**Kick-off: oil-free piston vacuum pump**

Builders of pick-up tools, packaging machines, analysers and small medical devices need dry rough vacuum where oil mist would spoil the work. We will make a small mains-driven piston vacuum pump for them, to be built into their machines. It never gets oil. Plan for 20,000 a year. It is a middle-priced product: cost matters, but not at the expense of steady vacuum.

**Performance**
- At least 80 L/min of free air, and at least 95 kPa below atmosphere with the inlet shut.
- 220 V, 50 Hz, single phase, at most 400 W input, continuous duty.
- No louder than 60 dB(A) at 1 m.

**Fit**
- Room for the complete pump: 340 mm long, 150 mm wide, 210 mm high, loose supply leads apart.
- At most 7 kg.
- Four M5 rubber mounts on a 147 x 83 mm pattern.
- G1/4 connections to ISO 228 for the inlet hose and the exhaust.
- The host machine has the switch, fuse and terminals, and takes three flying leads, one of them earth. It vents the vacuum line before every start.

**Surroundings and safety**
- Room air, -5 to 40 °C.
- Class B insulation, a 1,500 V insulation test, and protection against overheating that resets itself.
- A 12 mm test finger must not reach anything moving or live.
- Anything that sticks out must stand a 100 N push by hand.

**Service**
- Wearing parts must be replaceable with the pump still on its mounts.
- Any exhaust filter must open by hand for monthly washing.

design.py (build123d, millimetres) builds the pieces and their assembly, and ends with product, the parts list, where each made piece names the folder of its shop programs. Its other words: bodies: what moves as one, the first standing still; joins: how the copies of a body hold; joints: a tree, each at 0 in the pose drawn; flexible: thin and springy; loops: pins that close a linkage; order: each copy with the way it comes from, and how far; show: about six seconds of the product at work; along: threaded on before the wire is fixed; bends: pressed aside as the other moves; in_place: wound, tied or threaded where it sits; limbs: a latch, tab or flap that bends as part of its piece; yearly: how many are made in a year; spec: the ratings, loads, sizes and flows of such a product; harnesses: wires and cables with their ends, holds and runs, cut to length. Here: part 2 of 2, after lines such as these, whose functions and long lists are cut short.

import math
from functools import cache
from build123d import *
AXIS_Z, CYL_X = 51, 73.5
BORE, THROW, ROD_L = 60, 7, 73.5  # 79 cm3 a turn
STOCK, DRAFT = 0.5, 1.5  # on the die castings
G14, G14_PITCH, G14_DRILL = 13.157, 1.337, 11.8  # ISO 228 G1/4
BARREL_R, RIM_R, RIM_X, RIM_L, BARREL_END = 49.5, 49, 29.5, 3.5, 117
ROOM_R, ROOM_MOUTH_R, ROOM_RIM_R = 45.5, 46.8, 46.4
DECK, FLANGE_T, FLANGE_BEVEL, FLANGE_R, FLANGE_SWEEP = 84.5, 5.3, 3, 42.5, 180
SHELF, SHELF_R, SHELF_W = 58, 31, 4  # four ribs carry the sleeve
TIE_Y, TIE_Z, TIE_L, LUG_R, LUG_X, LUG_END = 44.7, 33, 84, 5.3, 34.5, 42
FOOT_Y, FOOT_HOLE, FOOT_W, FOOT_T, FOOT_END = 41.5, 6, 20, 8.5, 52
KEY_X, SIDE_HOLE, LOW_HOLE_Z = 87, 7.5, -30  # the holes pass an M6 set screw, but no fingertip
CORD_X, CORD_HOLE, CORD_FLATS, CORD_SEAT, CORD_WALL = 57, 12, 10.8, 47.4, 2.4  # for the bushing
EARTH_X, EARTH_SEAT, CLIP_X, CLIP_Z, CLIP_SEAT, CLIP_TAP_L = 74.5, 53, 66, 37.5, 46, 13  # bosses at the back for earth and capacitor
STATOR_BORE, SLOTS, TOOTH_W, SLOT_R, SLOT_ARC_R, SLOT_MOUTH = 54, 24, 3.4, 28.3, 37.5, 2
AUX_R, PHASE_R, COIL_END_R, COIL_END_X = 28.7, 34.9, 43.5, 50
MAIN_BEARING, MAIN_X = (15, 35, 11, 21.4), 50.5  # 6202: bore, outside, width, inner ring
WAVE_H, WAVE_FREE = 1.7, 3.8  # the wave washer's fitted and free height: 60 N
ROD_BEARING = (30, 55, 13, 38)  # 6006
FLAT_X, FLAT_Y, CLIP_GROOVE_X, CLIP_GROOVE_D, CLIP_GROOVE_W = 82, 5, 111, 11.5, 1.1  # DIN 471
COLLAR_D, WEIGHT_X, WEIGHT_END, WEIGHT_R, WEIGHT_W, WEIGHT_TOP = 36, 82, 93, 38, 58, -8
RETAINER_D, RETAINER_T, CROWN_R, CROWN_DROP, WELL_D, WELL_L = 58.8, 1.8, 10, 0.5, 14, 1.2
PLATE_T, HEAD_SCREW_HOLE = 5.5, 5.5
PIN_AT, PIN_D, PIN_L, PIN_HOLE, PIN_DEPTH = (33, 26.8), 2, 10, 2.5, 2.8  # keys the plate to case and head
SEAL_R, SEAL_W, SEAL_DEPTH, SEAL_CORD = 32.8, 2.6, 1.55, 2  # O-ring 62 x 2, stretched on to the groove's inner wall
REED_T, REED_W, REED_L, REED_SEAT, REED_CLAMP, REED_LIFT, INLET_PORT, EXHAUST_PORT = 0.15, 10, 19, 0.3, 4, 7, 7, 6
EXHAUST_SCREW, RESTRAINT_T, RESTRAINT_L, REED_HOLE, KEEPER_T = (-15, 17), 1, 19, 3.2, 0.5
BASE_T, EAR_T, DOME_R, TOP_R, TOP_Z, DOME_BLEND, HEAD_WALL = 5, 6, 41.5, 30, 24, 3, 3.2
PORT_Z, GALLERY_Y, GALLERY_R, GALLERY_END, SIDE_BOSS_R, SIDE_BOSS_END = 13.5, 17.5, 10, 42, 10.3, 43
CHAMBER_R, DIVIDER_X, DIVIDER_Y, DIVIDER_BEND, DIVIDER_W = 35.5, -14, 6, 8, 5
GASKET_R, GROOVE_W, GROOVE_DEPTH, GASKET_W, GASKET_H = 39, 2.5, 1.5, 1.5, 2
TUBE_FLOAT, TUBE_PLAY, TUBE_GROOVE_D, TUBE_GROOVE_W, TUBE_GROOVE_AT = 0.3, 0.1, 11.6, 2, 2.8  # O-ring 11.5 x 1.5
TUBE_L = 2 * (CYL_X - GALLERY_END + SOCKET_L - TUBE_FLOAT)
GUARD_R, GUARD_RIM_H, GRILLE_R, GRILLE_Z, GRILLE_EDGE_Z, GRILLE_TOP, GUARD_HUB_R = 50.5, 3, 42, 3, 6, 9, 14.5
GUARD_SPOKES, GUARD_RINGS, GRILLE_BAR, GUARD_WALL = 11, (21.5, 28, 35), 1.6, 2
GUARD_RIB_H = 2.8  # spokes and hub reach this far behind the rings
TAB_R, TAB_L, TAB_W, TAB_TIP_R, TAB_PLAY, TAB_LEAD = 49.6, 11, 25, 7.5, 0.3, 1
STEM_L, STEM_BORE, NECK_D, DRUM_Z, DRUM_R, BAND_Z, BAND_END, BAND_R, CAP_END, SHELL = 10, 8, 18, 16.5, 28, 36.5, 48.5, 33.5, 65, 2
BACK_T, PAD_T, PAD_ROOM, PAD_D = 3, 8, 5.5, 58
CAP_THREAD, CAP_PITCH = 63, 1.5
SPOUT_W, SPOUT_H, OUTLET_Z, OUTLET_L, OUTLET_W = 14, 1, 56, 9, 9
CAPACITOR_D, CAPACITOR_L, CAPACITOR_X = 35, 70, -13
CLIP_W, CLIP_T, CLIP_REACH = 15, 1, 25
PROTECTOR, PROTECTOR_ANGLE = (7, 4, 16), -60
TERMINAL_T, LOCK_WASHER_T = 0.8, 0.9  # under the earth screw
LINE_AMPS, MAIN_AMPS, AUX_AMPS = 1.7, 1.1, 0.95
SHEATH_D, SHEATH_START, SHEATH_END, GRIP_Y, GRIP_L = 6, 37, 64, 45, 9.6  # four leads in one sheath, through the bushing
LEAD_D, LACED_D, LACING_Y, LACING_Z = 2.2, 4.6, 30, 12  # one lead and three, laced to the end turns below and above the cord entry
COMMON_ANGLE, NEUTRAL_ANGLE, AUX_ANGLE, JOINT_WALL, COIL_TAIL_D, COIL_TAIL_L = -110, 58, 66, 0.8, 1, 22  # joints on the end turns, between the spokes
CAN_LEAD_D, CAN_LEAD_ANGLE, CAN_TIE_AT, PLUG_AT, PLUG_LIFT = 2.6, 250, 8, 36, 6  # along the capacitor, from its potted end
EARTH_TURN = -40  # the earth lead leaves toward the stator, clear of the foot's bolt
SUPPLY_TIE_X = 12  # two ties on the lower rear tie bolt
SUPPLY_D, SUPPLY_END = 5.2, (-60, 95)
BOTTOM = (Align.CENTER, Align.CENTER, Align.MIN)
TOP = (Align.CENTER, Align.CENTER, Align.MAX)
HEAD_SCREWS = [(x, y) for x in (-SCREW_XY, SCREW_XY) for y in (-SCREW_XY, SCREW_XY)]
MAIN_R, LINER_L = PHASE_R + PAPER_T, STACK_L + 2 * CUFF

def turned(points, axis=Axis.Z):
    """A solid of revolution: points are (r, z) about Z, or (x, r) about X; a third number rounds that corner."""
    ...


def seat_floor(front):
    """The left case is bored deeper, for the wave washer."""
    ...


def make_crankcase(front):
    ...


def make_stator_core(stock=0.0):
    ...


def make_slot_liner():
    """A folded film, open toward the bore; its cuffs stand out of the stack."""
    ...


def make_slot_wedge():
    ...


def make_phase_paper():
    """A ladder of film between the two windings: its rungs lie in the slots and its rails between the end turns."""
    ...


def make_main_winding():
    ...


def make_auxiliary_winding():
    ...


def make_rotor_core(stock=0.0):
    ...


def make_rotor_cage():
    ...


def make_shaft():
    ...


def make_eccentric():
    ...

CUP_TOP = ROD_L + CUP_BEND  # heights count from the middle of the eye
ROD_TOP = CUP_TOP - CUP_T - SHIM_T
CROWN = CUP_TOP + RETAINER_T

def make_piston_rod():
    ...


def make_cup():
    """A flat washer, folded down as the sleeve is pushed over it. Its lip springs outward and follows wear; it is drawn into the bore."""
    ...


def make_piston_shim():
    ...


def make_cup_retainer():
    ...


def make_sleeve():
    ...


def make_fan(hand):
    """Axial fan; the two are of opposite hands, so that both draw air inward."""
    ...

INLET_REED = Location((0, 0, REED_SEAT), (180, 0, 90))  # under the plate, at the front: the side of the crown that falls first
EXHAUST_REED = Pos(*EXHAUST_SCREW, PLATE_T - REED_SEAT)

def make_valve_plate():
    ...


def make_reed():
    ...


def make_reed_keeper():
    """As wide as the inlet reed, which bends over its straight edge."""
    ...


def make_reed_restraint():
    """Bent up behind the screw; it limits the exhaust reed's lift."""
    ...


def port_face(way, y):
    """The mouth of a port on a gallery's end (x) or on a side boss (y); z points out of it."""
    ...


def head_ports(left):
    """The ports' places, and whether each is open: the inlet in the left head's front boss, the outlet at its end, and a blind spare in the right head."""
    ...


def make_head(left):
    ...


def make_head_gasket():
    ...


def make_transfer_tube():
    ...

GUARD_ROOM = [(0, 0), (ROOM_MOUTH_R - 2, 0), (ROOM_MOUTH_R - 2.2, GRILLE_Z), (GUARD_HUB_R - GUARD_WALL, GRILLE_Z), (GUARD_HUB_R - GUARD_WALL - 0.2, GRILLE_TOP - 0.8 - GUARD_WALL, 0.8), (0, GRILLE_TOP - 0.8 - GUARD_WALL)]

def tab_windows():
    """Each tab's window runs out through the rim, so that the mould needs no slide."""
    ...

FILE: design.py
def make_fan_guard():
    with BuildPart() as guard:
        with BuildSketch(Plane.XY.offset(GRILLE_Z)) as spokes:
            with PolarLocations(GUARD_HUB_R - 1, GUARD_SPOKES):
                Rectangle(GRILLE_R - GUARD_HUB_R + 2, GRILLE_BAR + 0.2, align=(Align.MIN, Align.CENTER))
        extrude(amount=GRILLE_TOP, taper=2)
        add(turned([(0, 0), (GUARD_R, 0), (GRILLE_R, GRILLE_EDGE_Z - 0.1), (GUARD_HUB_R, GRILLE_TOP - 0.5), (0, GRILLE_TOP - 0.5)]), mode=Mode.INTERSECT)
        for r in GUARD_RINGS:
            top = GRILLE_EDGE_Z + (GRILLE_R - r) / 12 - 0.8
            add(turned([(r - GRILLE_BAR / 2, GRILLE_Z), (r + GRILLE_BAR / 2, GRILLE_Z), (r + GRILLE_BAR / 2 - 0.15, top), (r - GRILLE_BAR / 2 + 0.15, top)]))
        hub, spigot = GUARD_HUB_R, ROOM_MOUTH_R - 0.2
        add(turned([(0, GRILLE_Z), (hub + 0.2, GRILLE_Z), (hub, GRILLE_TOP), (hub - 1.2, GRILLE_TOP), (hub - 1.4, GRILLE_TOP - 0.8), (0, GRILLE_TOP - 0.8)]))
        add(turned([(GRILLE_R, GRILLE_Z), (spigot - 2, GRILLE_Z), (spigot - 1.7, -2), (spigot - 0.1, -2), (spigot, 0), (GUARD_R, 0), (GUARD_R - 0.1, GUARD_RIM_H - 1), (GUARD_R - 1, GUARD_RIM_H), (GRILLE_R + 0.2, GRILLE_EDGE_Z)]))
        add(turned(GUARD_ROOM), mode=Mode.SUBTRACT)
        extrude(spokes.sketch, amount=-GUARD_RIB_H, taper=2)
        add(turned([(hub - GUARD_WALL, GRILLE_Z), (hub - GUARD_WALL + 0.1, GRILLE_Z - GUARD_RIB_H), (hub + 0.1, GRILLE_Z - GUARD_RIB_H), (hub + 0.2, GRILLE_Z)]))
        with BuildPart(mode=Mode.PRIVATE) as tabs:
            with BuildSketch(Plane.YZ):
                with Locations((0, TAB_TIP_R - TAB_L)):
                    Circle(TAB_TIP_R)
                Rectangle(TAB_W, 2 * TAB_L, align=(Align.CENTER, Align.MAX), mode=Mode.INTERSECT)
                Polygon((-TAB_W / 2, 0), (TAB_W / 2, 0), (TAB_W / 2 - 0.3, GUARD_RIM_H), (0.3 - TAB_W / 2, GUARD_RIM_H), align=None)
                make_hull()
            extrude(amount=2 * GUARD_R, both=True)
            add(turned([(TAB_R + 0.1, 2.5 * TAB_LEAD - TAB_L), (TAB_R + TAB_LEAD, -TAB_L), (TAB_R + GUARD_WALL - 0.1, -TAB_L), (TAB_R + GUARD_WALL + 0.1, 0), (TAB_R + GUARD_WALL - 0.1, GUARD_RIM_H - 0.5), (TAB_R - 1, GUARD_RIM_H - 0.5), (TAB_R - 1, 0), (TAB_R, 0)]), mode=Mode.INTERSECT)
        add(tabs.part)
        add(tab_windows(), mode=Mode.SUBTRACT)
    return guard.part


PAD_SEAT = BAND_END - SHELL - PAD_ROOM
SKIRT_R, SKIRT_END = CAP_THREAD / 2, BAND_END - SHELL
BODY_ROOM = [(0, -STEM_L), (STEM_BORE / 2, -STEM_L), (STEM_BORE / 2 + 0.2, 1.5), (NECK_D / 2 - 3, SHELL + 2, 1), (NECK_D / 2 - 2.8, DRUM_Z + BACK_T, 2), (DRUM_R - SHELL - 0.5, DRUM_Z + BACK_T, 2),
             (DRUM_R - SHELL, PAD_SEAT), (PAD_D / 2 + 0.3, PAD_SEAT, 0.5), (PAD_D / 2 + 0.4, SKIRT_END), (0, SKIRT_END)]
CAP_ROOM = [(0, BAND_Z), (SKIRT_R + 0.3, BAND_Z), (SKIRT_R + 0.2, PAD_SEAT), (SKIRT_R, PAD_SEAT), (SKIRT_R, SKIRT_END, 0.5),
            (DRUM_R - SHELL, SKIRT_END), (DRUM_R - SHELL - 0.4, CAP_END - SHELL, 2), (0, CAP_END - SHELL)]


def make_silencer_body():
    with BuildPart() as body:
        add(turned([(0, -STEM_L), (G14 / 2 - 0.8, -STEM_L), (G14 / 2, 0.8 - STEM_L), (G14 / 2, 0), (NECK_D / 2 - 0.3, 0),  # G1/4 stem; the cap screws on the skirt
                    (NECK_D / 2, DRUM_Z, 1.5), (DRUM_R - 0.5, DRUM_Z, 4), (DRUM_R, PAD_SEAT - SHELL, 0.6), (SKIRT_R, PAD_SEAT - SHELL), (SKIRT_R, SKIRT_END, 0.6), (0, SKIRT_END)]))
        add(turned(BODY_ROOM), mode=Mode.SUBTRACT)
    return body.part


@cache
def silencer_outlet():
    with BuildPart() as outlet:
        with BuildSketch(Plane.XZ.offset(DRUM_R + 4)):
            with Locations((0, OUTLET_Z)):
                RectangleRounded(OUTLET_W + 0.3, OUTLET_L + 0.3, 2)
        extrude(amount=-8, taper=DRAFT)
    return outlet.part


def make_silencer_cap():
    with BuildPart() as cap:
        add(turned([(0, BAND_Z), (BAND_R - 0.4, BAND_Z), (BAND_R, BAND_Z + SHELL), (BAND_R - 0.2, BAND_END, 2), (DRUM_R, BAND_END, 0.6), (DRUM_R - 0.4, CAP_END, 4), (0, CAP_END)]))
        with BuildSketch(Plane.XY.offset(BAND_END)):  # spout underneath
            with Locations((0, 2 - DRUM_R - SPOUT_H)):
                RectangleRounded(SPOUT_W, 4, 1)
        extrude(amount=CAP_END - BAND_END - 2.5, taper=1)
        add([turned(CAP_ROOM), silencer_outlet()], mode=Mode.SUBTRACT)
    return cap.part


def make_filter_pad():
    with BuildPart() as pad:  # its rim is squeezed between body and cap
        Cylinder(PAD_D / 2, PAD_T)
    return pad.part


# ---------------------------------------------------------------- bought parts
def make_screw(d, length, head_d, head_h, socket=0):
    """A cap or button head (socket: its key), or with socket 0 a cross-recessed pan head."""
    with BuildPart() as screw:
        Cylinder(head_d / 2, head_h, align=BOTTOM)
        fillet(screw.edges().sort_by(Axis.Z)[-1], 0.4 if head_h >= d else 0.65 * head_h)
        Cylinder(d / 2, length, align=TOP)
        chamfer(screw.edges().sort_by(Axis.Z)[0], 0.12 * d)
        with BuildSketch(Plane.XY.offset(head_h)):
            if socket:
                RegularPolygon(socket / 2, 6, major_radius=False)
            else:
                Rectangle(d, d / 4)
                Rectangle(d / 4, d)
        extrude(amount=-0.55 * head_h, mode=Mode.SUBTRACT)
    return screw.part


def make_sunk_screw(d, length, head_d, socket):
    """A countersunk screw, or with head_d = d a set screw."""
    with BuildPart() as screw:
        add(turned([(0, 0), (head_d / 2, 0), (d / 2, (d - head_d) / 2 or -1), (d / 2, 0.6 - length), (d / 2 - 0.6, -length), (0, -length)]))
        with BuildSketch():
            RegularPolygon(socket / 2, 6, major_radius=False)
        extrude(amount=-0.75 * socket, mode=Mode.SUBTRACT)
    return screw.part


def make_ring(bore, outside, width):
    return turned([(bore / 2, 0), (outside / 2, 0), (outside / 2, width), (bore / 2, width)])


def make_bearing(bore, outside, width, inner):
    track = lambda r: [(r, width), (r, width / 2 + 1), (r - 1, width / 2), (r, width / 2 - 1), (r, 0)]
    return turned([(bore / 2, 0), (bore / 2, width), *track(inner / 2)]), turned([(outside / 2, 0), (outside / 2, width), *track(inner / 2 + 0.05)])


def make_o_ring(bore, cord):
    with BuildPart() as ring:
        Torus((bore + cord) / 2, cord / 2)
    return ring.part


def make_wave_washer(outside=34.6, bore=29, t=0.4):
    wave = (WAVE_H - t) / 2
    edges = [Edge.make_spline([(d / 2 * math.cos(a), d / 2 * math.sin(a), wave + wave * math.cos(3 * a)) for a in map(math.radians, range(0, 360, 10))], periodic=True) for d in (bore, outside)]
    with BuildPart() as washer:
        extrude(Face.make_surface_from_curves(*edges), amount=t, dir=(0, 0, 1))
    return washer.part


def make_circlip():
    r = CLIP_GROOVE_D / 2
    with BuildPart() as clip:
        with BuildSketch():
            with Locations((0, 0.36)):
                Circle(r + 1.44)
            with Locations((0, -r - 0.3)):
                RectangleRounded(10, 5, 1)
            Circle(r, mode=Mode.SUBTRACT)
            Rectangle(3.3, 4 * r, align=(Align.CENTER, Align.MAX), mode=Mode.SUBTRACT)
            with Locations((-3.35, -r - 0.9), (3.35, -r - 0.9)):
                Circle(0.85, mode=Mode.SUBTRACT)
        extrude(amount=1)
    return clip.part


def make_spring_pin():
    with BuildPart() as pin:
        Cylinder(PIN_D / 2, PIN_L)
        chamfer(pin.edges().filter_by(GeomType.CIRCLE), 0.2)
        Hole(0.3 * PIN_D)
        Box(0.12 * PIN_D, PIN_D, PIN_L, align=(Align.CENTER, Align.MAX, Align.CENTER), mode=Mode.SUBTRACT)
    return pin.part


def make_capacitor():
    with BuildPart() as capacitor:
        Cylinder(CAPACITOR_D / 2, CAPACITOR_L, align=BOTTOM)
        fillet(capacitor.edges().filter_by(GeomType.CIRCLE), 1)
        Cylinder(CAPACITOR_D / 2 - 2, 2, mode=Mode.SUBTRACT)
    return capacitor.part


def make_capacitor_clip():
    """The loop's axis is y, and the screw is at +x."""
    r = CAPACITOR_D / 2 + CLIP_T
    with BuildPart() as clip:
        with BuildSketch(Plane.XZ):
            with Locations((0, r)):
                Circle(r)
            Rectangle(CLIP_REACH + 6, 2 * CLIP_T, align=Align.MIN)
            with Locations((0, r)):
                Circle(CAPACITOR_D / 2, mode=Mode.SUBTRACT)
        extrude(amount=CLIP_W / 2, both=True)
        with Locations((CLIP_REACH, 0)):
            Hole(5.5 / 2, 2 * CLIP_T)
    return clip.part


def make_cord_bushing():
    r = CORD_HOLE / 2
    with BuildPart() as bushing:
        add(turned([(SHEATH_D / 2, -GRIP_L), (r - 0.9, -GRIP_L), (r + 0.5, -CORD_WALL - 0.1), (r - 0.1, -CORD_WALL - 0.1), (r - 0.1, 0), (SHEATH_D / 2, 0)]))
        Box(2 * CORD_HOLE, CORD_FLATS - 0.2, 2 * GRIP_L, mode=Mode.INTERSECT)
        with BuildSketch():
            Circle(15 / 2)
            Rectangle(15, CORD_FLATS + 2.4, mode=Mode.INTERSECT)
            Circle(SHEATH_D / 2, mode=Mode.SUBTRACT)
        extrude(amount=6.4)
        fillet(bushing.faces().sort_by(Axis.Z)[-1].outer_wire().edges(), 0.8)
        Box(2 * CORD_HOLE, 0.3, GRIP_L, align=TOP, mode=Mode.SUBTRACT)
    return bushing.part


def make_ring_terminal():
    with BuildPart() as terminal:
        with BuildSketch():
            Circle(4)
            Rectangle(7.5, 2.8, align=(Align.MIN, Align.CENTER))
            Circle(4.3 / 2, mode=Mode.SUBTRACT)
        extrude(amount=TERMINAL_T)
        with Locations(Plane.YZ.offset(7) * Pos(0, 1.65)):
            add(make_ring(1.8, 3.3, 5))
    return terminal.part


def make_lock_washer():
    """Pressed flat by its screw."""
    with BuildPart() as washer:
        add(make_ring(4.6, 7.6, LOCK_WASHER_T))
        Box(7.6, 0.3, 3 * LOCK_WASHER_T, align=(Align.MIN, Align.CENTER, Align.CENTER), mode=Mode.SUBTRACT)
    return washer.part


def make_protector():
    with BuildPart() as protector:
        Box(*PROTECTOR)
        fillet(protector.edges().filter_by(Axis.Z), 1.5)
    return protector.part


# ---------------------------------------------------------------- places
MOTOR = Pos(0, 0, AXIS_Z)
ALONG = Plane.YZ.location  # a piece's z along +x, its x along +y
HALF_TURN = Rot(0, 0, 180)
CASES = [MOTOR * HALF_TURN, MOTOR]  # left, right
CRANKS = [MOTOR * Rot(0, 180, 0), MOTOR]
CYLINDERS = [(-CYL_X, -THROW), (CYL_X, THROW)]
RODS = [case * Pos(CYL_X, 0, throw) for case, (_, throw) in zip(CASES, CYLINDERS)]
IN_SLOTS = [MOTOR * ALONG * at for at in PolarLocations(0, SLOTS).locations]
PLATES = [Pos(x, 0, AXIS_Z + DECK) for x, _ in CYLINDERS]
REEDS = [at * seat for seat in (INLET_REED, EXHAUST_REED) for at in PLATES]
HEADS = [PLATES[0] * Pos(0, 0, PLATE_T), PLATES[1] * Pos(0, 0, PLATE_T) * HALF_TURN]
PORT_HEIGHT = AXIS_Z + DECK + PLATE_T + PORT_Z
TUBES = [Pos(0, y, PORT_HEIGHT) for y in (-GALLERY_Y, GALLERY_Y)]
SILENCER = Plane((-CYL_X - GALLERY_END, -GALLERY_Y, PORT_HEIGHT), x_dir=(0, -1, 0), z_dir=(-1, 0, 0)).location
CLIP = Plane((-CLIP_X, CLIP_SEAT, AXIS_Z + CLIP_Z + CLIP_REACH), x_dir=(0, 0, -1), z_dir=(0, 1, 0)).location
CAPACITOR = Pos(CAPACITOR_X, CLIP_SEAT + CAPACITOR_D / 2 + CLIP_T, AXIS_Z + CLIP_Z + CLIP_REACH) * HALF_TURN * ALONG
EARTH = Plane((-EARTH_X, EARTH_SEAT, AXIS_Z), x_dir=(0, 0, -1), z_dir=(0, 1, 0)).location * Rot(0, 0, EARTH_TURN)
PROTECTOR_AT = MOTOR * Rot(PROTECTOR_ANGLE, 0, 0) * Pos(-COIL_END_X - PROTECTOR[1] / 2, PHASE_R, 0) * Rot(0, 0, 90)  # along the end turns, on both windings

if __name__ == "__main__":
    main_inner, main_outer = make_bearing(*MAIN_BEARING)
    rod_inner, rod_outer = make_bearing(*ROD_BEARING)
    eccentric, rod, cup, retainer, sleeve = make_eccentric(), make_piston_rod(), make_cup(), make_cup_retainer(), make_sleeve()
    plate, reed, restraint, gasket, tube, guard = make_valve_plate(), make_reed(), make_reed_restraint(), make_head_gasket(), make_transfer_tube(), make_fan_guard()
    tie_bolt, head_screw, reed_screw = make_screw(4, TIE_L, 8, 3.1), make_screw(5, 18, 8.5, 5, 4), make_screw(3, 5, 6, 0.8, 1.5)
    piston_screw, set_screw, keeper, circlip = make_sunk_screw(5, 20, 11.2, 3), make_sunk_screw(6, 10, 6, 3), make_reed_keeper(), make_circlip()
    liner, wedge, shim, pin = make_slot_liner(), make_slot_wedge(), make_piston_shim(), make_spring_pin()
    sleeve_seal, tube_seal = make_o_ring(2 * SEAL_R - SEAL_W, SEAL_CORD), make_o_ring(11.5, 1.5)
    assembly = Compound(children=[
        CASES[0] * make_crankcase(1),  # Left crankcase-1
        CASES[1] * make_crankcase(-1),  # Right crankcase-1
        MOTOR * ALONG * make_stator_core(),  # Stator core-1
        *[at * liner for at in IN_SLOTS],  # Slot liner
        MOTOR * ALONG * make_main_winding(),  # Main winding-1
        MOTOR * ALONG * make_phase_paper(),  # Phase paper-1
        MOTOR * ALONG * make_auxiliary_winding(),  # Auxiliary winding-1
        *[at * Pos(SLOT_R, 0, 0) * Rot(0, 90, 0) * wedge for at in IN_SLOTS],  # Slot wedge
        MOTOR * ALONG * make_rotor_core(),  # Rotor core-1
        MOTOR * ALONG * make_rotor_cage(),  # Rotor cage-1
        MOTOR * make_shaft(),  # Shaft-1
        *[case * ALONG * Pos(0, 0, MAIN_X) * main_inner for case in CASES],  # Main bearing inner
        *[case * ALONG * Pos(0, 0, MAIN_X) * main_outer for case in CASES],  # Main bearing outer
        CASES[0] * ALONG * Pos(0, 0, seat_floor(-1)) * make_wave_washer(),  # Wave washer-1
        *[case * Pos(LUG_END, TIE_Y, z) * ALONG * tie_bolt for case in CASES for z in (TIE_Z, -TIE_Z)],  # Tie bolt
        *[crank * eccentric for crank in CRANKS],  # Eccentric
        *[crank * Location((KEY_X, FLAT_Y + 10, 0), (-90, 0, 0)) * set_screw for crank in CRANKS],  # Set screw
        *[at * ALONG * Pos(0, 0, -ROD_BEARING[2] / 2) * rod_inner for at in RODS],  # Rod bearing inner
        *[at * ALONG * Pos(0, 0, -ROD_BEARING[2] / 2) * rod_outer for at in RODS],  # Rod bearing outer
        *[at * rod for at in RODS],  # Piston rod
        *[at * Pos(0, 0, ROD_TOP) * shim for at in RODS],  # Piston shim
        *[at * Pos(0, 0, ROD_L) * cup for at in RODS],  # Cup
        *[at * Pos(0, 0, CUP_TOP) * retainer for at in RODS],  # Cup retainer
        *[at * Pos(0, 0, CROWN - WELL_L) * piston_screw for at in RODS],  # Retainer screw
        *[at * Pos(0, 0, SHELF - DECK) * sleeve for at in PLATES],  # Sleeve
        CRANKS[0] * Pos(WEIGHT_END, 0, 0) * Rot(0, 90, 0) * make_fan(1),  # Left fan-1
        CRANKS[1] * Pos(WEIGHT_END, 0, 0) * Rot(0, 90, 0) * make_fan(-1),  # Right fan-1
        *[crank * Pos(CLIP_GROOVE_X, 0, 0) * Rot(0, 90, 0) * HALF_TURN * circlip for crank in CRANKS],  # Fan circlip
        *[case * Pos(BARREL_END, 0, 0) * ALONG * guard for case in CASES],  # Fan guard
        *[at * Pos(0, 0, SEAL_DEPTH - SEAL_CORD / 2) * sleeve_seal for at in PLATES],  # Sleeve O-ring
        *[at * plate for at in PLATES],  # Valve plate
        *[at * Pos(*PIN_AT, PLATE_T / 2) * pin for at in PLATES],  # Locating pin
        *[at * reed for at in REEDS],  # Reed
        *[at * Pos(0, 0, REED_T) * keeper for at in REEDS[:2]],  # Reed keeper
        *[at * Pos(0, 0, REED_T) * restraint for at in REEDS[2:]],  # Reed restraint
        *[at * Pos(0, 0, REED_T + t) * reed_screw for at, t in zip(REEDS, (KEEPER_T, KEEPER_T, RESTRAINT_T, RESTRAINT_T))],  # Reed screw
        *[at * Pos(0, 0, GROOVE_DEPTH - GASKET_H) * gasket for at in HEADS],  # Head gasket
        HEADS[0] * make_head(True),  # Left head-1
        HEADS[1] * make_head(False),  # Right head-1
        *[at * Pos(x, y, EAR_T) * head_screw for at in HEADS for x, y in HEAD_SCREWS],  # Head screw
        *[at * tube for at in TUBES],  # Transfer tube
        *[at * Pos(way * (TUBE_L / 2 - TUBE_GROOVE_AT), 0, 0) * ALONG * tube_seal for at in TUBES for way in (-1, 1)],  # Tube O-ring
        SILENCER * make_silencer_body(),  # Silencer body-1
        SILENCER * Pos(0, 0, PAD_SEAT + PAD_ROOM / 2) * make_filter_pad(),  # Filter pad-1
        SILENCER * make_silencer_cap(),  # Silencer cap-1
        CAPACITOR * make_capacitor(),  # Capacitor-1
        CLIP * make_capacitor_clip(),  # Capacitor clip-1
        CLIP * Pos(CLIP_REACH, 0, 2 * CLIP_T) * make_screw(5, 10, 8.5, 5, 4),  # Clip screw-1
        PROTECTOR_AT * make_protector(),  # Thermal protector-1
        EARTH * make_ring_terminal(),  # Earth terminal-1
        EARTH * Pos(0, 0, TERMINAL_T) * make_lock_washer(),  # Earth lock washer-1
        EARTH * Pos(0, 0, TERMINAL_T + LOCK_WASHER_T) * make_screw(4, 8, 7.6, 2.2, 2.5),  # Earth screw-1
        Location((-CORD_X, CORD_SEAT, AXIS_Z), (-90, 0, 0)) * make_cord_bushing(),  # Cord bushing-1
    ])


def made(folder, material, finish, **more):
    return {"folder": folder, "material": material, "finish": finish, **more}


def copies(piece, *numbers):
    return [f"{piece}-{n}" for n in numbers]


def put(names, way, travel):
    return {"put": [names] if isinstance(names, str) else names, "from": way, "travel": travel}


def thread(d, pitch, start, end, male=False):
    return {"male": male, "d": d, "pitch": pitch, "from": list(start), "to": list(end)}


def cap_thread(male):
    return thread(CAP_THREAD, CAP_PITCH, (0, 0, PAD_SEAT), (0, 0, SKIRT_END), male)


def port_threads():
    return [thread(G14, G14_PITCH, face.origin, face.offset(CHAMBER_R - SIDE_BOSS_END).origin) for face in (port_face(way, y) for way, y, _ in head_ports(True))]


UP, DOWN, BACK, FRONT, LEFT, RIGHT = [0, 0, 1], [0, 0, -1], [0, 1, 0], [0, -1, 0], [-1, 0, 0], [1, 0, 0]
ENDS = [(1, "Left", LEFT, RIGHT), (2, "Right", RIGHT, LEFT)]  # copy number, name, outboard, inboard
SILVER, A380 = "#c9cad2 paint", "aluminium A380"
STAINLESS = {"material": "stainless steel 304", "finish": "stainless steel"}


def crank_end(n, side, out, back):
    """A crankcase with its piston lowered through the tower."""
    piston = [{"put": [f"Piston rod-{n}"]}, put([f"Rod bearing inner-{n}", f"Rod bearing outer-{n}"], back, 20), put(f"Eccentric-{n}", out, 30),
              *[put(f"{piece}-{n}", UP, 25) for piece in ("Piston shim", "Cup", "Cup retainer", "Retainer screw")]]
    washer = [put("Wave washer-1", back, 40)] if n == 1 else []
    return [{"group": f"{side} piston", "steps": piston},
            {"group": f"{side} end", "steps": [{"put": [f"{side} crankcase-1"]}, *washer, put(f"@{side} piston", UP, 140), put(f"Sleeve-{n}", UP, 40)]}]


def valve_set(n):
    return {"group": f"valves {n}", "steps": [{"put": [f"Valve plate-{n}"]}, put(f"Locating pin-{n}", UP, 15), put(f"Reed-{n}", DOWN, 10), put(f"Reed keeper-{n}", DOWN, 10), put(f"Reed screw-{n}", DOWN, 15), put(f"Reed-{n + 2}", UP, 10),
                                              put(f"Reed restraint-{n}", UP, 10), put(f"Reed screw-{n + 2}", UP, 15), put(f"Sleeve O-ring-{n}", DOWN, 10)]}


def reed_limb(name, n, **more):
    root = Plane(REEDS[n - 1] * Pos(REED_CLAMP, 0, REED_T))
    return {"name": name, "of": f"Reed-{n}", "box": [[REED_CLAMP, -REED_W, -1], [REED_L + REED_W, REED_W, 1]], "at": list(root.origin), "axis": list(-root.y_dir), "range": [0, REED_LIFT], "holds_by": "load", **more}


def stroke(n):
    """Half a turn, backward about x: the falling piston draws its inlet reed open at once, and the rising one lifts its exhaust reed."""
    exhaust, inlet = ("right exhaust", "left inlet") if n % 2 else ("left exhaust", "right inlet")
    return [{"move": {"shaft": -180 * n - angle, inlet: drawn, exhaust: lifted}, "seconds": 0.25, "steady": True} for angle, drawn, lifted in ((60, REED_LIFT, 0), (120, REED_LIFT, REED_LIFT), (180, 0, 0))]


# ---------------------------------------------------------------- wiring
def by_coils(angle, r, d):
    """Where something d thick lies on the left end turns, at an angle up from the cord entry; z runs round them, back to the entry."""
    return Plane(MOTOR * Rot(angle, 0, 0) * Plane((-COIL_END_X - d / 2, r, 0), z_dir=(0, 0, -angle)).location)


def lead(copy, place, by="lead", **more):
    return {"on": copy, "by": by, "at": list(place.origin), "out": list(place.z_dir), **more}


def coil_tail(winding, joint_angle, r):
    """The winding's own wire, in a sleeve, leaves the end turns just beyond its joint."""
    return lead(winding, by_coils(joint_angle + math.copysign(math.degrees(COIL_TAIL_L / r), joint_angle), r, COIL_TAIL_D))


def coil_joint(angle, r, leads=1):
    """Crimped and sleeved; it is laced down with the end turns before they are varnished."""
    place = by_coils(angle, r, leads * LEAD_D + 2 * JOINT_WALL)
    return {"by": "splice", "at": list(place.origin), "along": list(place.z_dir)}


def lacing(side, d):
    return {"by": "tape", "on": "Auxiliary winding-1", "at": [-COIL_END_X - d / 2, LACING_Y, AXIS_Z + side * LACING_Z], "along": UP}


def in_entry(y, **more):
    return {"at": [-CORD_X, y, AXIS_Z], "along": BACK, **more}


def bolt_tie(x):
    return {"tie": "Tie bolt-4", "at": [x, TIE_Y + (4 + SUPPLY_D) / 2, AXIS_Z - TIE_Z], "along": RIGHT, "after": "Earth screw-1"}


def plug(out, mate, **more):
    """The pair lies under the capacitor, its latch outward; the motor's half has the shrouded sockets."""
    return {"by": "Mini-Fit 2", "at": list((UNDER_CAN * Pos(PLUG_LIFT, 0, PLUG_AT)).position), "out": out, "row": UP, "mates": f"{mate}.plug", "after": "Clip screw-1", **more}


MAIN_MID, AUX_MID = (MAIN_R + COIL_END_R) / 2, (AUX_R + PHASE_R) / 2
EARTH_BARREL = Plane(EARTH * Pos(12, 0, 1.65) * ALONG)
UNDER_CAN = CAPACITOR * Rot(0, 0, CAN_LEAD_ANGLE) * Pos(CAPACITOR_D / 2, 0)
# Live goes through the protector to the starts of both windings (U1, Z1); U2 returns to neutral, and Z2 by way of the capacitor.
# The four leads are joined and laced on the bare stator; plug housing, earth lead and outer sleeves go on once they are through the case
MOTOR_LEADS = {
    "name": "Motor leads", "after": "Thermal protector-1",
    "ends": {
        "supply": {"by": "open", "at": [*SUPPLY_END, SUPPLY_D / 2], "out": RIGHT},
        "earth": lead("Left crankcase-1", EARTH_BARREL, "ring M4", drawn="Earth terminal-1", after="Earth terminal-1", fitted_in_place=True),
        "plug": plug(LEFT, "Capacitor leads", fitted_in_place=True),
        "P1": lead("Thermal protector-1", Plane(PROTECTOR_AT).offset(PROTECTOR[2] / 2)),
        "P2": lead("Thermal protector-1", Plane(PROTECTOR_AT).reverse().offset(PROTECTOR[2] / 2)),
        "common joint": coil_joint(COMMON_ANGLE, PHASE_R),
        "neutral joint": coil_joint(NEUTRAL_ANGLE, MAIN_MID, leads=2),
        "auxiliary joint": coil_joint(AUX_ANGLE, AUX_MID),
        "U1": coil_tail("Main winding-1", COMMON_ANGLE, MAIN_MID),
        "U2": coil_tail("Main winding-1", NEUTRAL_ANGLE, MAIN_MID),
        "Z1": coil_tail("Auxiliary winding-1", COMMON_ANGLE, AUX_MID),
        "Z2": coil_tail("Auxiliary winding-1", AUX_ANGLE, AUX_MID),
    },
    "holds": {
        "upper lacing": lacing(1, LACED_D),
        "lower lacing": lacing(-1, LEAD_D),
        "inner fork": in_entry(SHEATH_START),
        "bushing": in_entry(GRIP_Y, by="Cord bushing-1", after="Cord bushing-1"),
        "outer fork": in_entry(SHEATH_END),
        "first tie": bolt_tie(-SUPPLY_TIE_X),
        "second tie": bolt_tie(SUPPLY_TIE_X),
    },
    "runs": [
        ["U1", 23, "common joint"], ["Z1", 24, "common joint"], ["common joint", 24, "P2"],
        ["P1", 17, "lower lacing", 16.5, "inner fork"],
        ["U2", 23, "neutral joint", 26, "upper lacing", 16, "inner fork"],
        ["Z2", 23, "auxiliary joint", 27, "upper lacing"],
        {"via": ["inner fork", GRIP_Y - SHEATH_START, "bushing", SHEATH_END - GRIP_Y, "outer fork"], "cover": "sleeve"},
        {"via": ["outer fork", 65, [-62, 77, 61], [-72, 76, 80], "plug"], "cover": "sleeve"},  # a loop, to draw the plug
        {"via": ["outer fork", 68, [-50, 72, 40], [-34, 60, 24], "first tie"], "cover": "sleeve"},
        {"via": ["earth", 82, [-57, 60, 27], [-46, 71, 13], [-30, 63, 11], "first tie"], "dressed": True},  # the most slack: a pull reaches the earth last
        {"via": ["first tie", 2 * SUPPLY_TIE_X, "second tie", 185, [38, 58, 8], [50, 78, 3], [25, 95, 3], "supply"], "cover": "sleeve"},
    ],
    "wires": [
        ["L", "supply.1", "P1.1", "0.75 mm2 silicone 600 V brown", LINE_AMPS],
        ["N", "supply.2", "neutral joint.1", "0.75 mm2 silicone 600 V blue", LINE_AMPS],
        ["PE", "supply.3", "earth.1", "0.75 mm2 silicone 600 V green-yellow"],
        ["COM", "P2.1", "common joint.1", "0.75 mm2 silicone 600 V brown", LINE_AMPS],
        ["N", "neutral joint.1", "plug.1", "0.75 mm2 silicone 600 V black", AUX_AMPS],
        ["AUX", "auxiliary joint.1", "plug.2", "0.75 mm2 silicone 600 V red", AUX_AMPS],
        # The windings' own enamelled wire, in PTFE sleeving
        ["COM", "common joint.1", "U1.1", "AWG24 PTFE white", MAIN_AMPS],
        ["N", "neutral joint.1", "U2.1", "AWG24 PTFE white", MAIN_AMPS],
        ["COM", "common joint.1", "Z1.1", "AWG24 PTFE yellow", AUX_AMPS],
        ["AUX", "auxiliary joint.1", "Z2.1", "AWG24 PTFE yellow", AUX_AMPS],
    ],
}
CAPACITOR_LEADS = {
    "name": "Capacitor leads", "after": "Capacitor clip-1",
    "ends": {"can": lead("Capacitor-1", Plane(CAPACITOR).offset(1).reverse(), row=BACK, pitch=8), "plug": plug(RIGHT, "Motor leads")},
    "holds": {"can tie": {"tie": "Capacitor-1", "at": list((UNDER_CAN * Pos(CAN_LEAD_D, 0, CAN_TIE_AT)).position), "along": LEFT}},
    "runs": [["can", 47, [0, 69, 105], "can tie", 18, "plug"]],
    "wires": [["N", "can.1", "plug.1", "AWG20 600 V black", AUX_AMPS], ["AUX", "can.2", "plug.2", "AWG20 600 V black", AUX_AMPS]],
}

LINERS, WEDGES = (copies(piece, *range(1, SLOTS + 1)) for piece in ("Slot liner", "Slot wedge"))
IN_CYLINDERS = [*[f"{piece}-{n}" for piece in ("Head gasket", "Valve plate", "Reed keeper", "Sleeve O-ring", "Sleeve", "Cup", "Cup retainer", "Retainer screw") for n in (1, 2)], *copies("Reed", 1, 2, 3, 4), *copies("Reed screw", 1, 2, 3, 4)]
INLET = [-CYL_X, -SIDE_BOSS_END + 2, PORT_HEIGHT]
OUTLET = list((SILENCER * Pos(0, 1.5 - DRUM_R, OUTLET_Z)).position)

product = {
    "name": "Oil-free twin-head piston vacuum pump",
    "yearly": 20000,
    "pieces": {
        "Left crankcase": made("left_crankcase", A380, SILVER),
        "Right crankcase": made("right_crankcase", A380, SILVER),
        "Stator core": made("stator_core", "electrical steel M400-50A", "black paint"),
        "Main winding": made("main_winding", "copper winding", "#b8a23a paint"),
        "Auxiliary winding": made("auxiliary_winding", "copper winding", "copper"),
        "Slot liner": made("slot_liner", "polyester film", "white plastic", flexible=True),
        "Phase paper": made("phase_paper", "polyester film", "white plastic", flexible=True),
        "Slot wedge": made("slot_wedge", "polyester film", "white plastic", flexible=True),
        "Rotor core": made("rotor_core", "electrical steel M400-50A", "grey paint"),
        "Rotor cage": made("rotor_cage", A380, "aluminium"),
        "Shaft": made("shaft", "steel C45", "blackened steel"),
        "Eccentric": made("eccentric", "sintered steel", "blackened steel"),
        "Piston rod": made("piston_rod", A380, "aluminium"),
        "Cup": made("cup", "PTFE", "#4a3f36 plastic", flexible=True, set=True),  # filled with carbon and graphite
        "Piston shim": made("piston_shim", "stainless steel 304", "stainless steel"),
        "Cup retainer": made("cup_retainer", A380, "aluminium"),
        "Sleeve": made("sleeve", "aluminium 6061-T6", "dark grey anodised aluminium"),

        "Left fan": made("left_fan", "PA6-GF30", "black plastic"),
        "Right fan": made("right_fan", "PA6-GF30", "black plastic"),
        "Fan guard": made("fan_guard", "PP", "#222228 plastic"),
        "Valve plate": made("valve_plate", A380, "black paint"),
        "Reed": made("reed", "stainless spring steel 301", "stainless steel", flexible=True),
        "Reed keeper": made("reed_keeper", "stainless steel 304", "stainless steel"),
        "Reed restraint": made("reed_restraint", "steel DC01", "zinc steel"),
        "Head gasket": made("head_gasket", "silicone", "#b5442e rubber"),
        "Left head": made("left_head", A380, SILVER, threads=port_threads()),
        "Right head": made("right_head", A380, SILVER),
        "Transfer tube": made("transfer_tube", "aluminium 6063-T6", "polished aluminium"),
        "Silencer body": made("silencer_body", A380, "black paint", threads=[thread(G14, G14_PITCH, (0, 0, -STEM_L), (0, 0, 0), male=True), cap_thread(True)]),
        "Silencer cap": made("silencer_cap", "PP", "black plastic", threads=[cap_thread(False)]),
        "Filter pad": made("filter_pad", "foam", "dark grey foam"),  # open-cell
        # The four bearings are sealed and greased for life, with C3 play (C4 in the rods, where both rings are pressed)
        "Main bearing inner": {"bought": "BEARING 6202"},
        "Main bearing outer": {"bought": "BEARING 6202"},
        "Rod bearing inner": {"bought": "BEARING 6006"},
        "Rod bearing outer": {"bought": "BEARING 6006"},
        "Wave washer": {"bought": "wave spring washer for bearing 6202, 34.6 x 29 x 0.4, 60 N", "material": "spring steel", "finish": "bright steel", "grams": 0.9, "flexible": True},
        # Every screw but the earth screw goes in with thread-locker, which also seals the reed screws' through holes
        "Tie bolt": {"bought": f"motor through-bolt M4 x {TIE_L}, cross pan head, class 4.8", "material": "zinc steel", "finish": "zinc steel", "grams": 9, "threads": [thread(4, 0.7, (0, 0, 20 - TIE_L), (0, 0, -TIE_L), male=True)]},
        "Head screw": {"bought": "ISO4762 M5x18", "finish": "zinc steel"},
        "Set screw": {"bought": "ISO4026 M6x10"},
        "Retainer screw": {"bought": "ISO10642 M5x20", **STAINLESS},
        "Reed screw": {"bought": "ultra-low head screw M3 x 5, head 6 x 0.8, hexagon socket 1.5", **STAINLESS, "grams": 0.4, "threads": [thread(3, 0.5, (0, 0, 0), (0, 0, -5), male=True)]},
        "Locating pin": {"bought": "slotted spring pin ISO 8752 2 x 10, heavy duty, 2.82 kN", "material": "spring steel", "finish": "oiled spring steel", "grams": 0.15, "flexible": True},
        "Clip screw": {"bought": "ISO4762 M5x10", "finish": "zinc steel"},
        "Earth screw": {"bought": "ISO7380 M4x8", "finish": "zinc steel"},
        "Earth lock washer": {"bought": "spring lock washer M4, DIN 127 B, 4.1 x 7.6 x 0.9", "material": "zinc steel", "finish": "zinc steel", "grams": 0.2},
        "Fan circlip": {"bought": "shaft circlip DIN 471 12 x 1, groove 11.5 x 1.1", "material": "spring steel", "finish": "blackened spring steel", "grams": 0.5, "flexible": True},
        "Sleeve O-ring": {"bought": "ORING 62x2", "material": "rubber FKM"},
        "Tube O-ring": {"bought": "ORING 11.5x1.5", "material": "rubber FKM"},
        "Capacitor": {"bought": "motor run capacitor 8 uF 450 V, 35 x 70, leads", "material": "pp filled with film and resin", "finish": "black plastic", "grams": 85},  # the flat-based kind, with no stud
        "Capacitor clip": {"bought": "capacitor mounting clamp 35 mm, band 15 x 1, one M5 foot", "material": "zinc steel", "finish": "zinc steel", "grams": 18},
        "Thermal protector": {"bought": "motor thermal protector 130 C, 250 V 5 A, opens when hot, sleeved, with leads at opposite ends", "material": "steel in a polyester sleeve", "finish": "white plastic", "grams": 2},
        "Earth terminal": {"bought": "bare crimp ring terminal DIN 46234 4-1, for M4 and 0.5-1 mm2", "material": "copper, tinned", "finish": "tin", "grams": 0.6},
        "Cord bushing": {"bought": "strain relief bushing, hole 12 x 10.8, round cord 6", "material": "pa6", "finish": "black plastic", "grams": 1.6},
    },
    "bodies": {
        "frame": ["Left crankcase-1"],
        "rotor": ["Shaft-1", "Rotor core-1", "Rotor cage-1", "Left fan-1", "Right fan-1", *[f"{p}-{n}" for p in ("Main bearing inner", "Eccentric", "Set screw", "Rod bearing inner", "Fan circlip") for n in (1, 2)]],
        **{f"{side} piston": [f"{p}-{n}" for p in ("Piston rod", "Rod bearing outer", "Piston shim", "Cup", "Cup retainer", "Retainer screw")] for n, side, _, _ in ENDS},
    },
    "joins": [
        ["Rotor core-1", "Shaft-1", "press"], ["Rotor cage-1", "Rotor core-1", "overmould"],
        # The windings and the protector are laced, then bonded with the insulation by the impregnating varnish
        *[[film, "Stator core-1", "glue"] for film in LINERS + WEDGES],
        *[[other, winding, "glue"] for winding in ("Main winding-1", "Auxiliary winding-1") for other in (LINERS[0], "Phase paper-1", "Thermal protector-1")],
        ["Cord bushing-1", "Left crankcase-1", "snap"], ["Capacitor clip-1", "Capacitor-1", "clamp"],
        # The rod bearings go into their eyes with retaining compound as well
        *[join for n, side, _, _ in ENDS for join in (
            [f"Main bearing inner-{n}", "Shaft-1", "press"], [f"Rod bearing inner-{n}", f"Eccentric-{n}", "press"], [f"Rod bearing outer-{n}", f"Piston rod-{n}", "press"],
            [f"{side} fan-1", "Shaft-1", "press"], [f"Locating pin-{n}", f"Valve plate-{n}", "press"], [f"Fan guard-{n}", f"{side} crankcase-1", "snap"], [f"Fan circlip-{n}", "Shaft-1", "snap"])],
    ],
    "joints": [
        {"name": "shaft", "type": "hinge", "on": "frame", "moves": "rotor", "at": [0, 0, AXIS_Z], "axis": RIGHT},
        *[{"name": f"{side} rod", "type": "hinge", "on": "rotor", "moves": f"{side} piston", "at": list(RODS[n - 1].position), "axis": RIGHT} for n, side, _, _ in ENDS],
    ],
    "loops": [{"between": ["frame", f"{side} piston"], "type": "slot", "at": list((RODS[n - 1] * Pos(0, 0, ROD_L)).position), "axis": RIGHT, "along": UP} for n, side, _, _ in ENDS],
    "bends": [[f"Cup-{n}", f"Sleeve-{n}"] for n in (1, 2)],
    # The reeds bend in a curve; the inlet reeds lift as far as the air pushes them, while the crown falls away under them
    "limbs": [reed_limb("left inlet", 1), reed_limb("right inlet", 2, after={"shaft": 180}), reed_limb("left exhaust", 3), reed_limb("right exhaust", 4)],
    "harnesses": [MOTOR_LEADS, CAPACITOR_LEADS],
    "order": [
        {"group": "armature", "steps": [{"put": ["Rotor core-1"]}, put("Rotor cage-1", RIGHT, 80), put("Shaft-1", RIGHT, 160),  # the cage is cast in the core, and the rotor shrunk on hot
                                        *[put([f"Main bearing inner-{n}", f"Main bearing outer-{n}"], out, 70) for n, _, out, _ in ENDS]]},
        *[group for end in ENDS for group in crank_end(*end)],
        valve_set(1), valve_set(2),
        *[{"group": f"tube {n}", "steps": [{"put": [f"Transfer tube-{n}"]}, put(f"Tube O-ring-{2 * n - 1}", LEFT, 10), put(f"Tube O-ring-{2 * n}", RIGHT, 10)]} for n in (1, 2)],
        {"group": "heads", "steps": [{"put": ["Left head-1"]}, put("@tube 1", RIGHT, 15), put("@tube 2", RIGHT, 15), put("Right head-1", RIGHT, 15), put(copies("Head gasket", 1, 2), DOWN, 10)]},
        {"group": "silencer", "steps": [{"put": ["Silencer body-1"]}, put("Filter pad-1", LEFT, 15), put("Silencer cap-1", LEFT, 20)]},
        {"group": "capacitor", "steps": [{"put": ["Capacitor-1"]}, put("Capacitor clip-1", LEFT, 30)]},
        # The coils are wound on formers and drawn into the slots
        {"put": ["Stator core-1"]}, put(LINERS, LEFT, 75), *[{"put": [name], "in_place": "wound"} for name in ("Main winding-1", "Phase paper-1", "Auxiliary winding-1")],
        put(WEDGES, LEFT, 90), put("Thermal protector-1", LEFT, 10),
        put("@armature", RIGHT, 170),
        # The leads are drawn out through the cord entry as the left end goes on, and the bushing is shut round them afterwards
        *[put(f"@{side} end", out, 90) for _, side, out, _ in ENDS],
        put(copies("Tie bolt", 1, 2), LEFT, 100), put(copies("Tie bolt", 3, 4), RIGHT, 100), put(copies("Set screw", 1, 2), BACK, 50),
        *[put(f"{piece}-1", BACK, 20) for piece in ("Cord bushing", "Earth terminal", "Earth lock washer", "Earth screw")],
        *[put(name, out, 30) for n, side, out, _ in ENDS for name in (f"{side} fan-1", f"Fan circlip-{n}", f"Fan guard-{n}")],
        put("@valves 1", UP, 15), put("@valves 2", UP, 15), put("@heads", UP, 20), put(copies("Head screw", *range(1, 9)), UP, 40),
        put("@silencer", LEFT, 15), put("@capacitor", BACK, 20), put("Clip screw-1", BACK, 20),
    ],
    "show": [step for n in range(8) for step in stroke(n)],
    "spec": {
        "size": [306, None, 188], "grams": 6700, "volts": 220, "watts": 350, "rpm": 1400, "mbar": 63, "range_c": [-5, 40],
        "mates": [["Left head-1", "G1/4", [-CYL_X, -SIDE_BOSS_END, PORT_HEIGHT], FRONT],
                  ["Left head-1", "G1/4", list(SILENCER.position), LEFT], *[[f"{side} crankcase-1", f"holes {2 * FOOT_Y:g}"] for _, side, _, _ in ENDS]],
        "vacuum": ["Left head-1", "Right head-1", "Transfer tube-1", *copies("Tube O-ring", 1, 2), *IN_CYLINDERS],
        "wetted": ["Left head-1", "Right head-1", *copies("Transfer tube", 1, 2), *copies("Tube O-ring", 1, 2, 3, 4), *IN_CYLINDERS, *copies("Reed restraint", 1, 2), "Silencer body-1", "Silencer cap-1", "Filter pad-1"],
        # The one inlet feeds both cylinders, the right one through the front tube. An open reed's slit has the area of its port
        "flows": [{"of": "air", "bar": 0.95, "in": INLET, "out": OUTLET, "open": {f"{side} inlet": REED_LIFT, f"{side} exhaust": REED_LIFT}, "shut": {f"{side} inlet": 0, f"{side} exhaust": 0}, "bore": 6} for side in ("left", "right")],
        # 2 N m is the peak of one piston's pull on its crank, which the rotor's inertia carries; the mean is 1 N m at most
        "loads": [{"joint": "shaft", "newton_metres": 2}, *[{"on": f"Cup retainer-{n}", "newtons": 270, "way": UP} for n in (1, 2)], {"in": "Left head-1", "bar": 1},
                  {"on": "Fan guard-1", "newtons": 100, "way": RIGHT, "at": [-BARREL_END - GRILLE_TOP, 0, AXIS_Z]}, {"on": "Silencer cap-1", "newtons": 100, "way": DOWN}],
    },
}
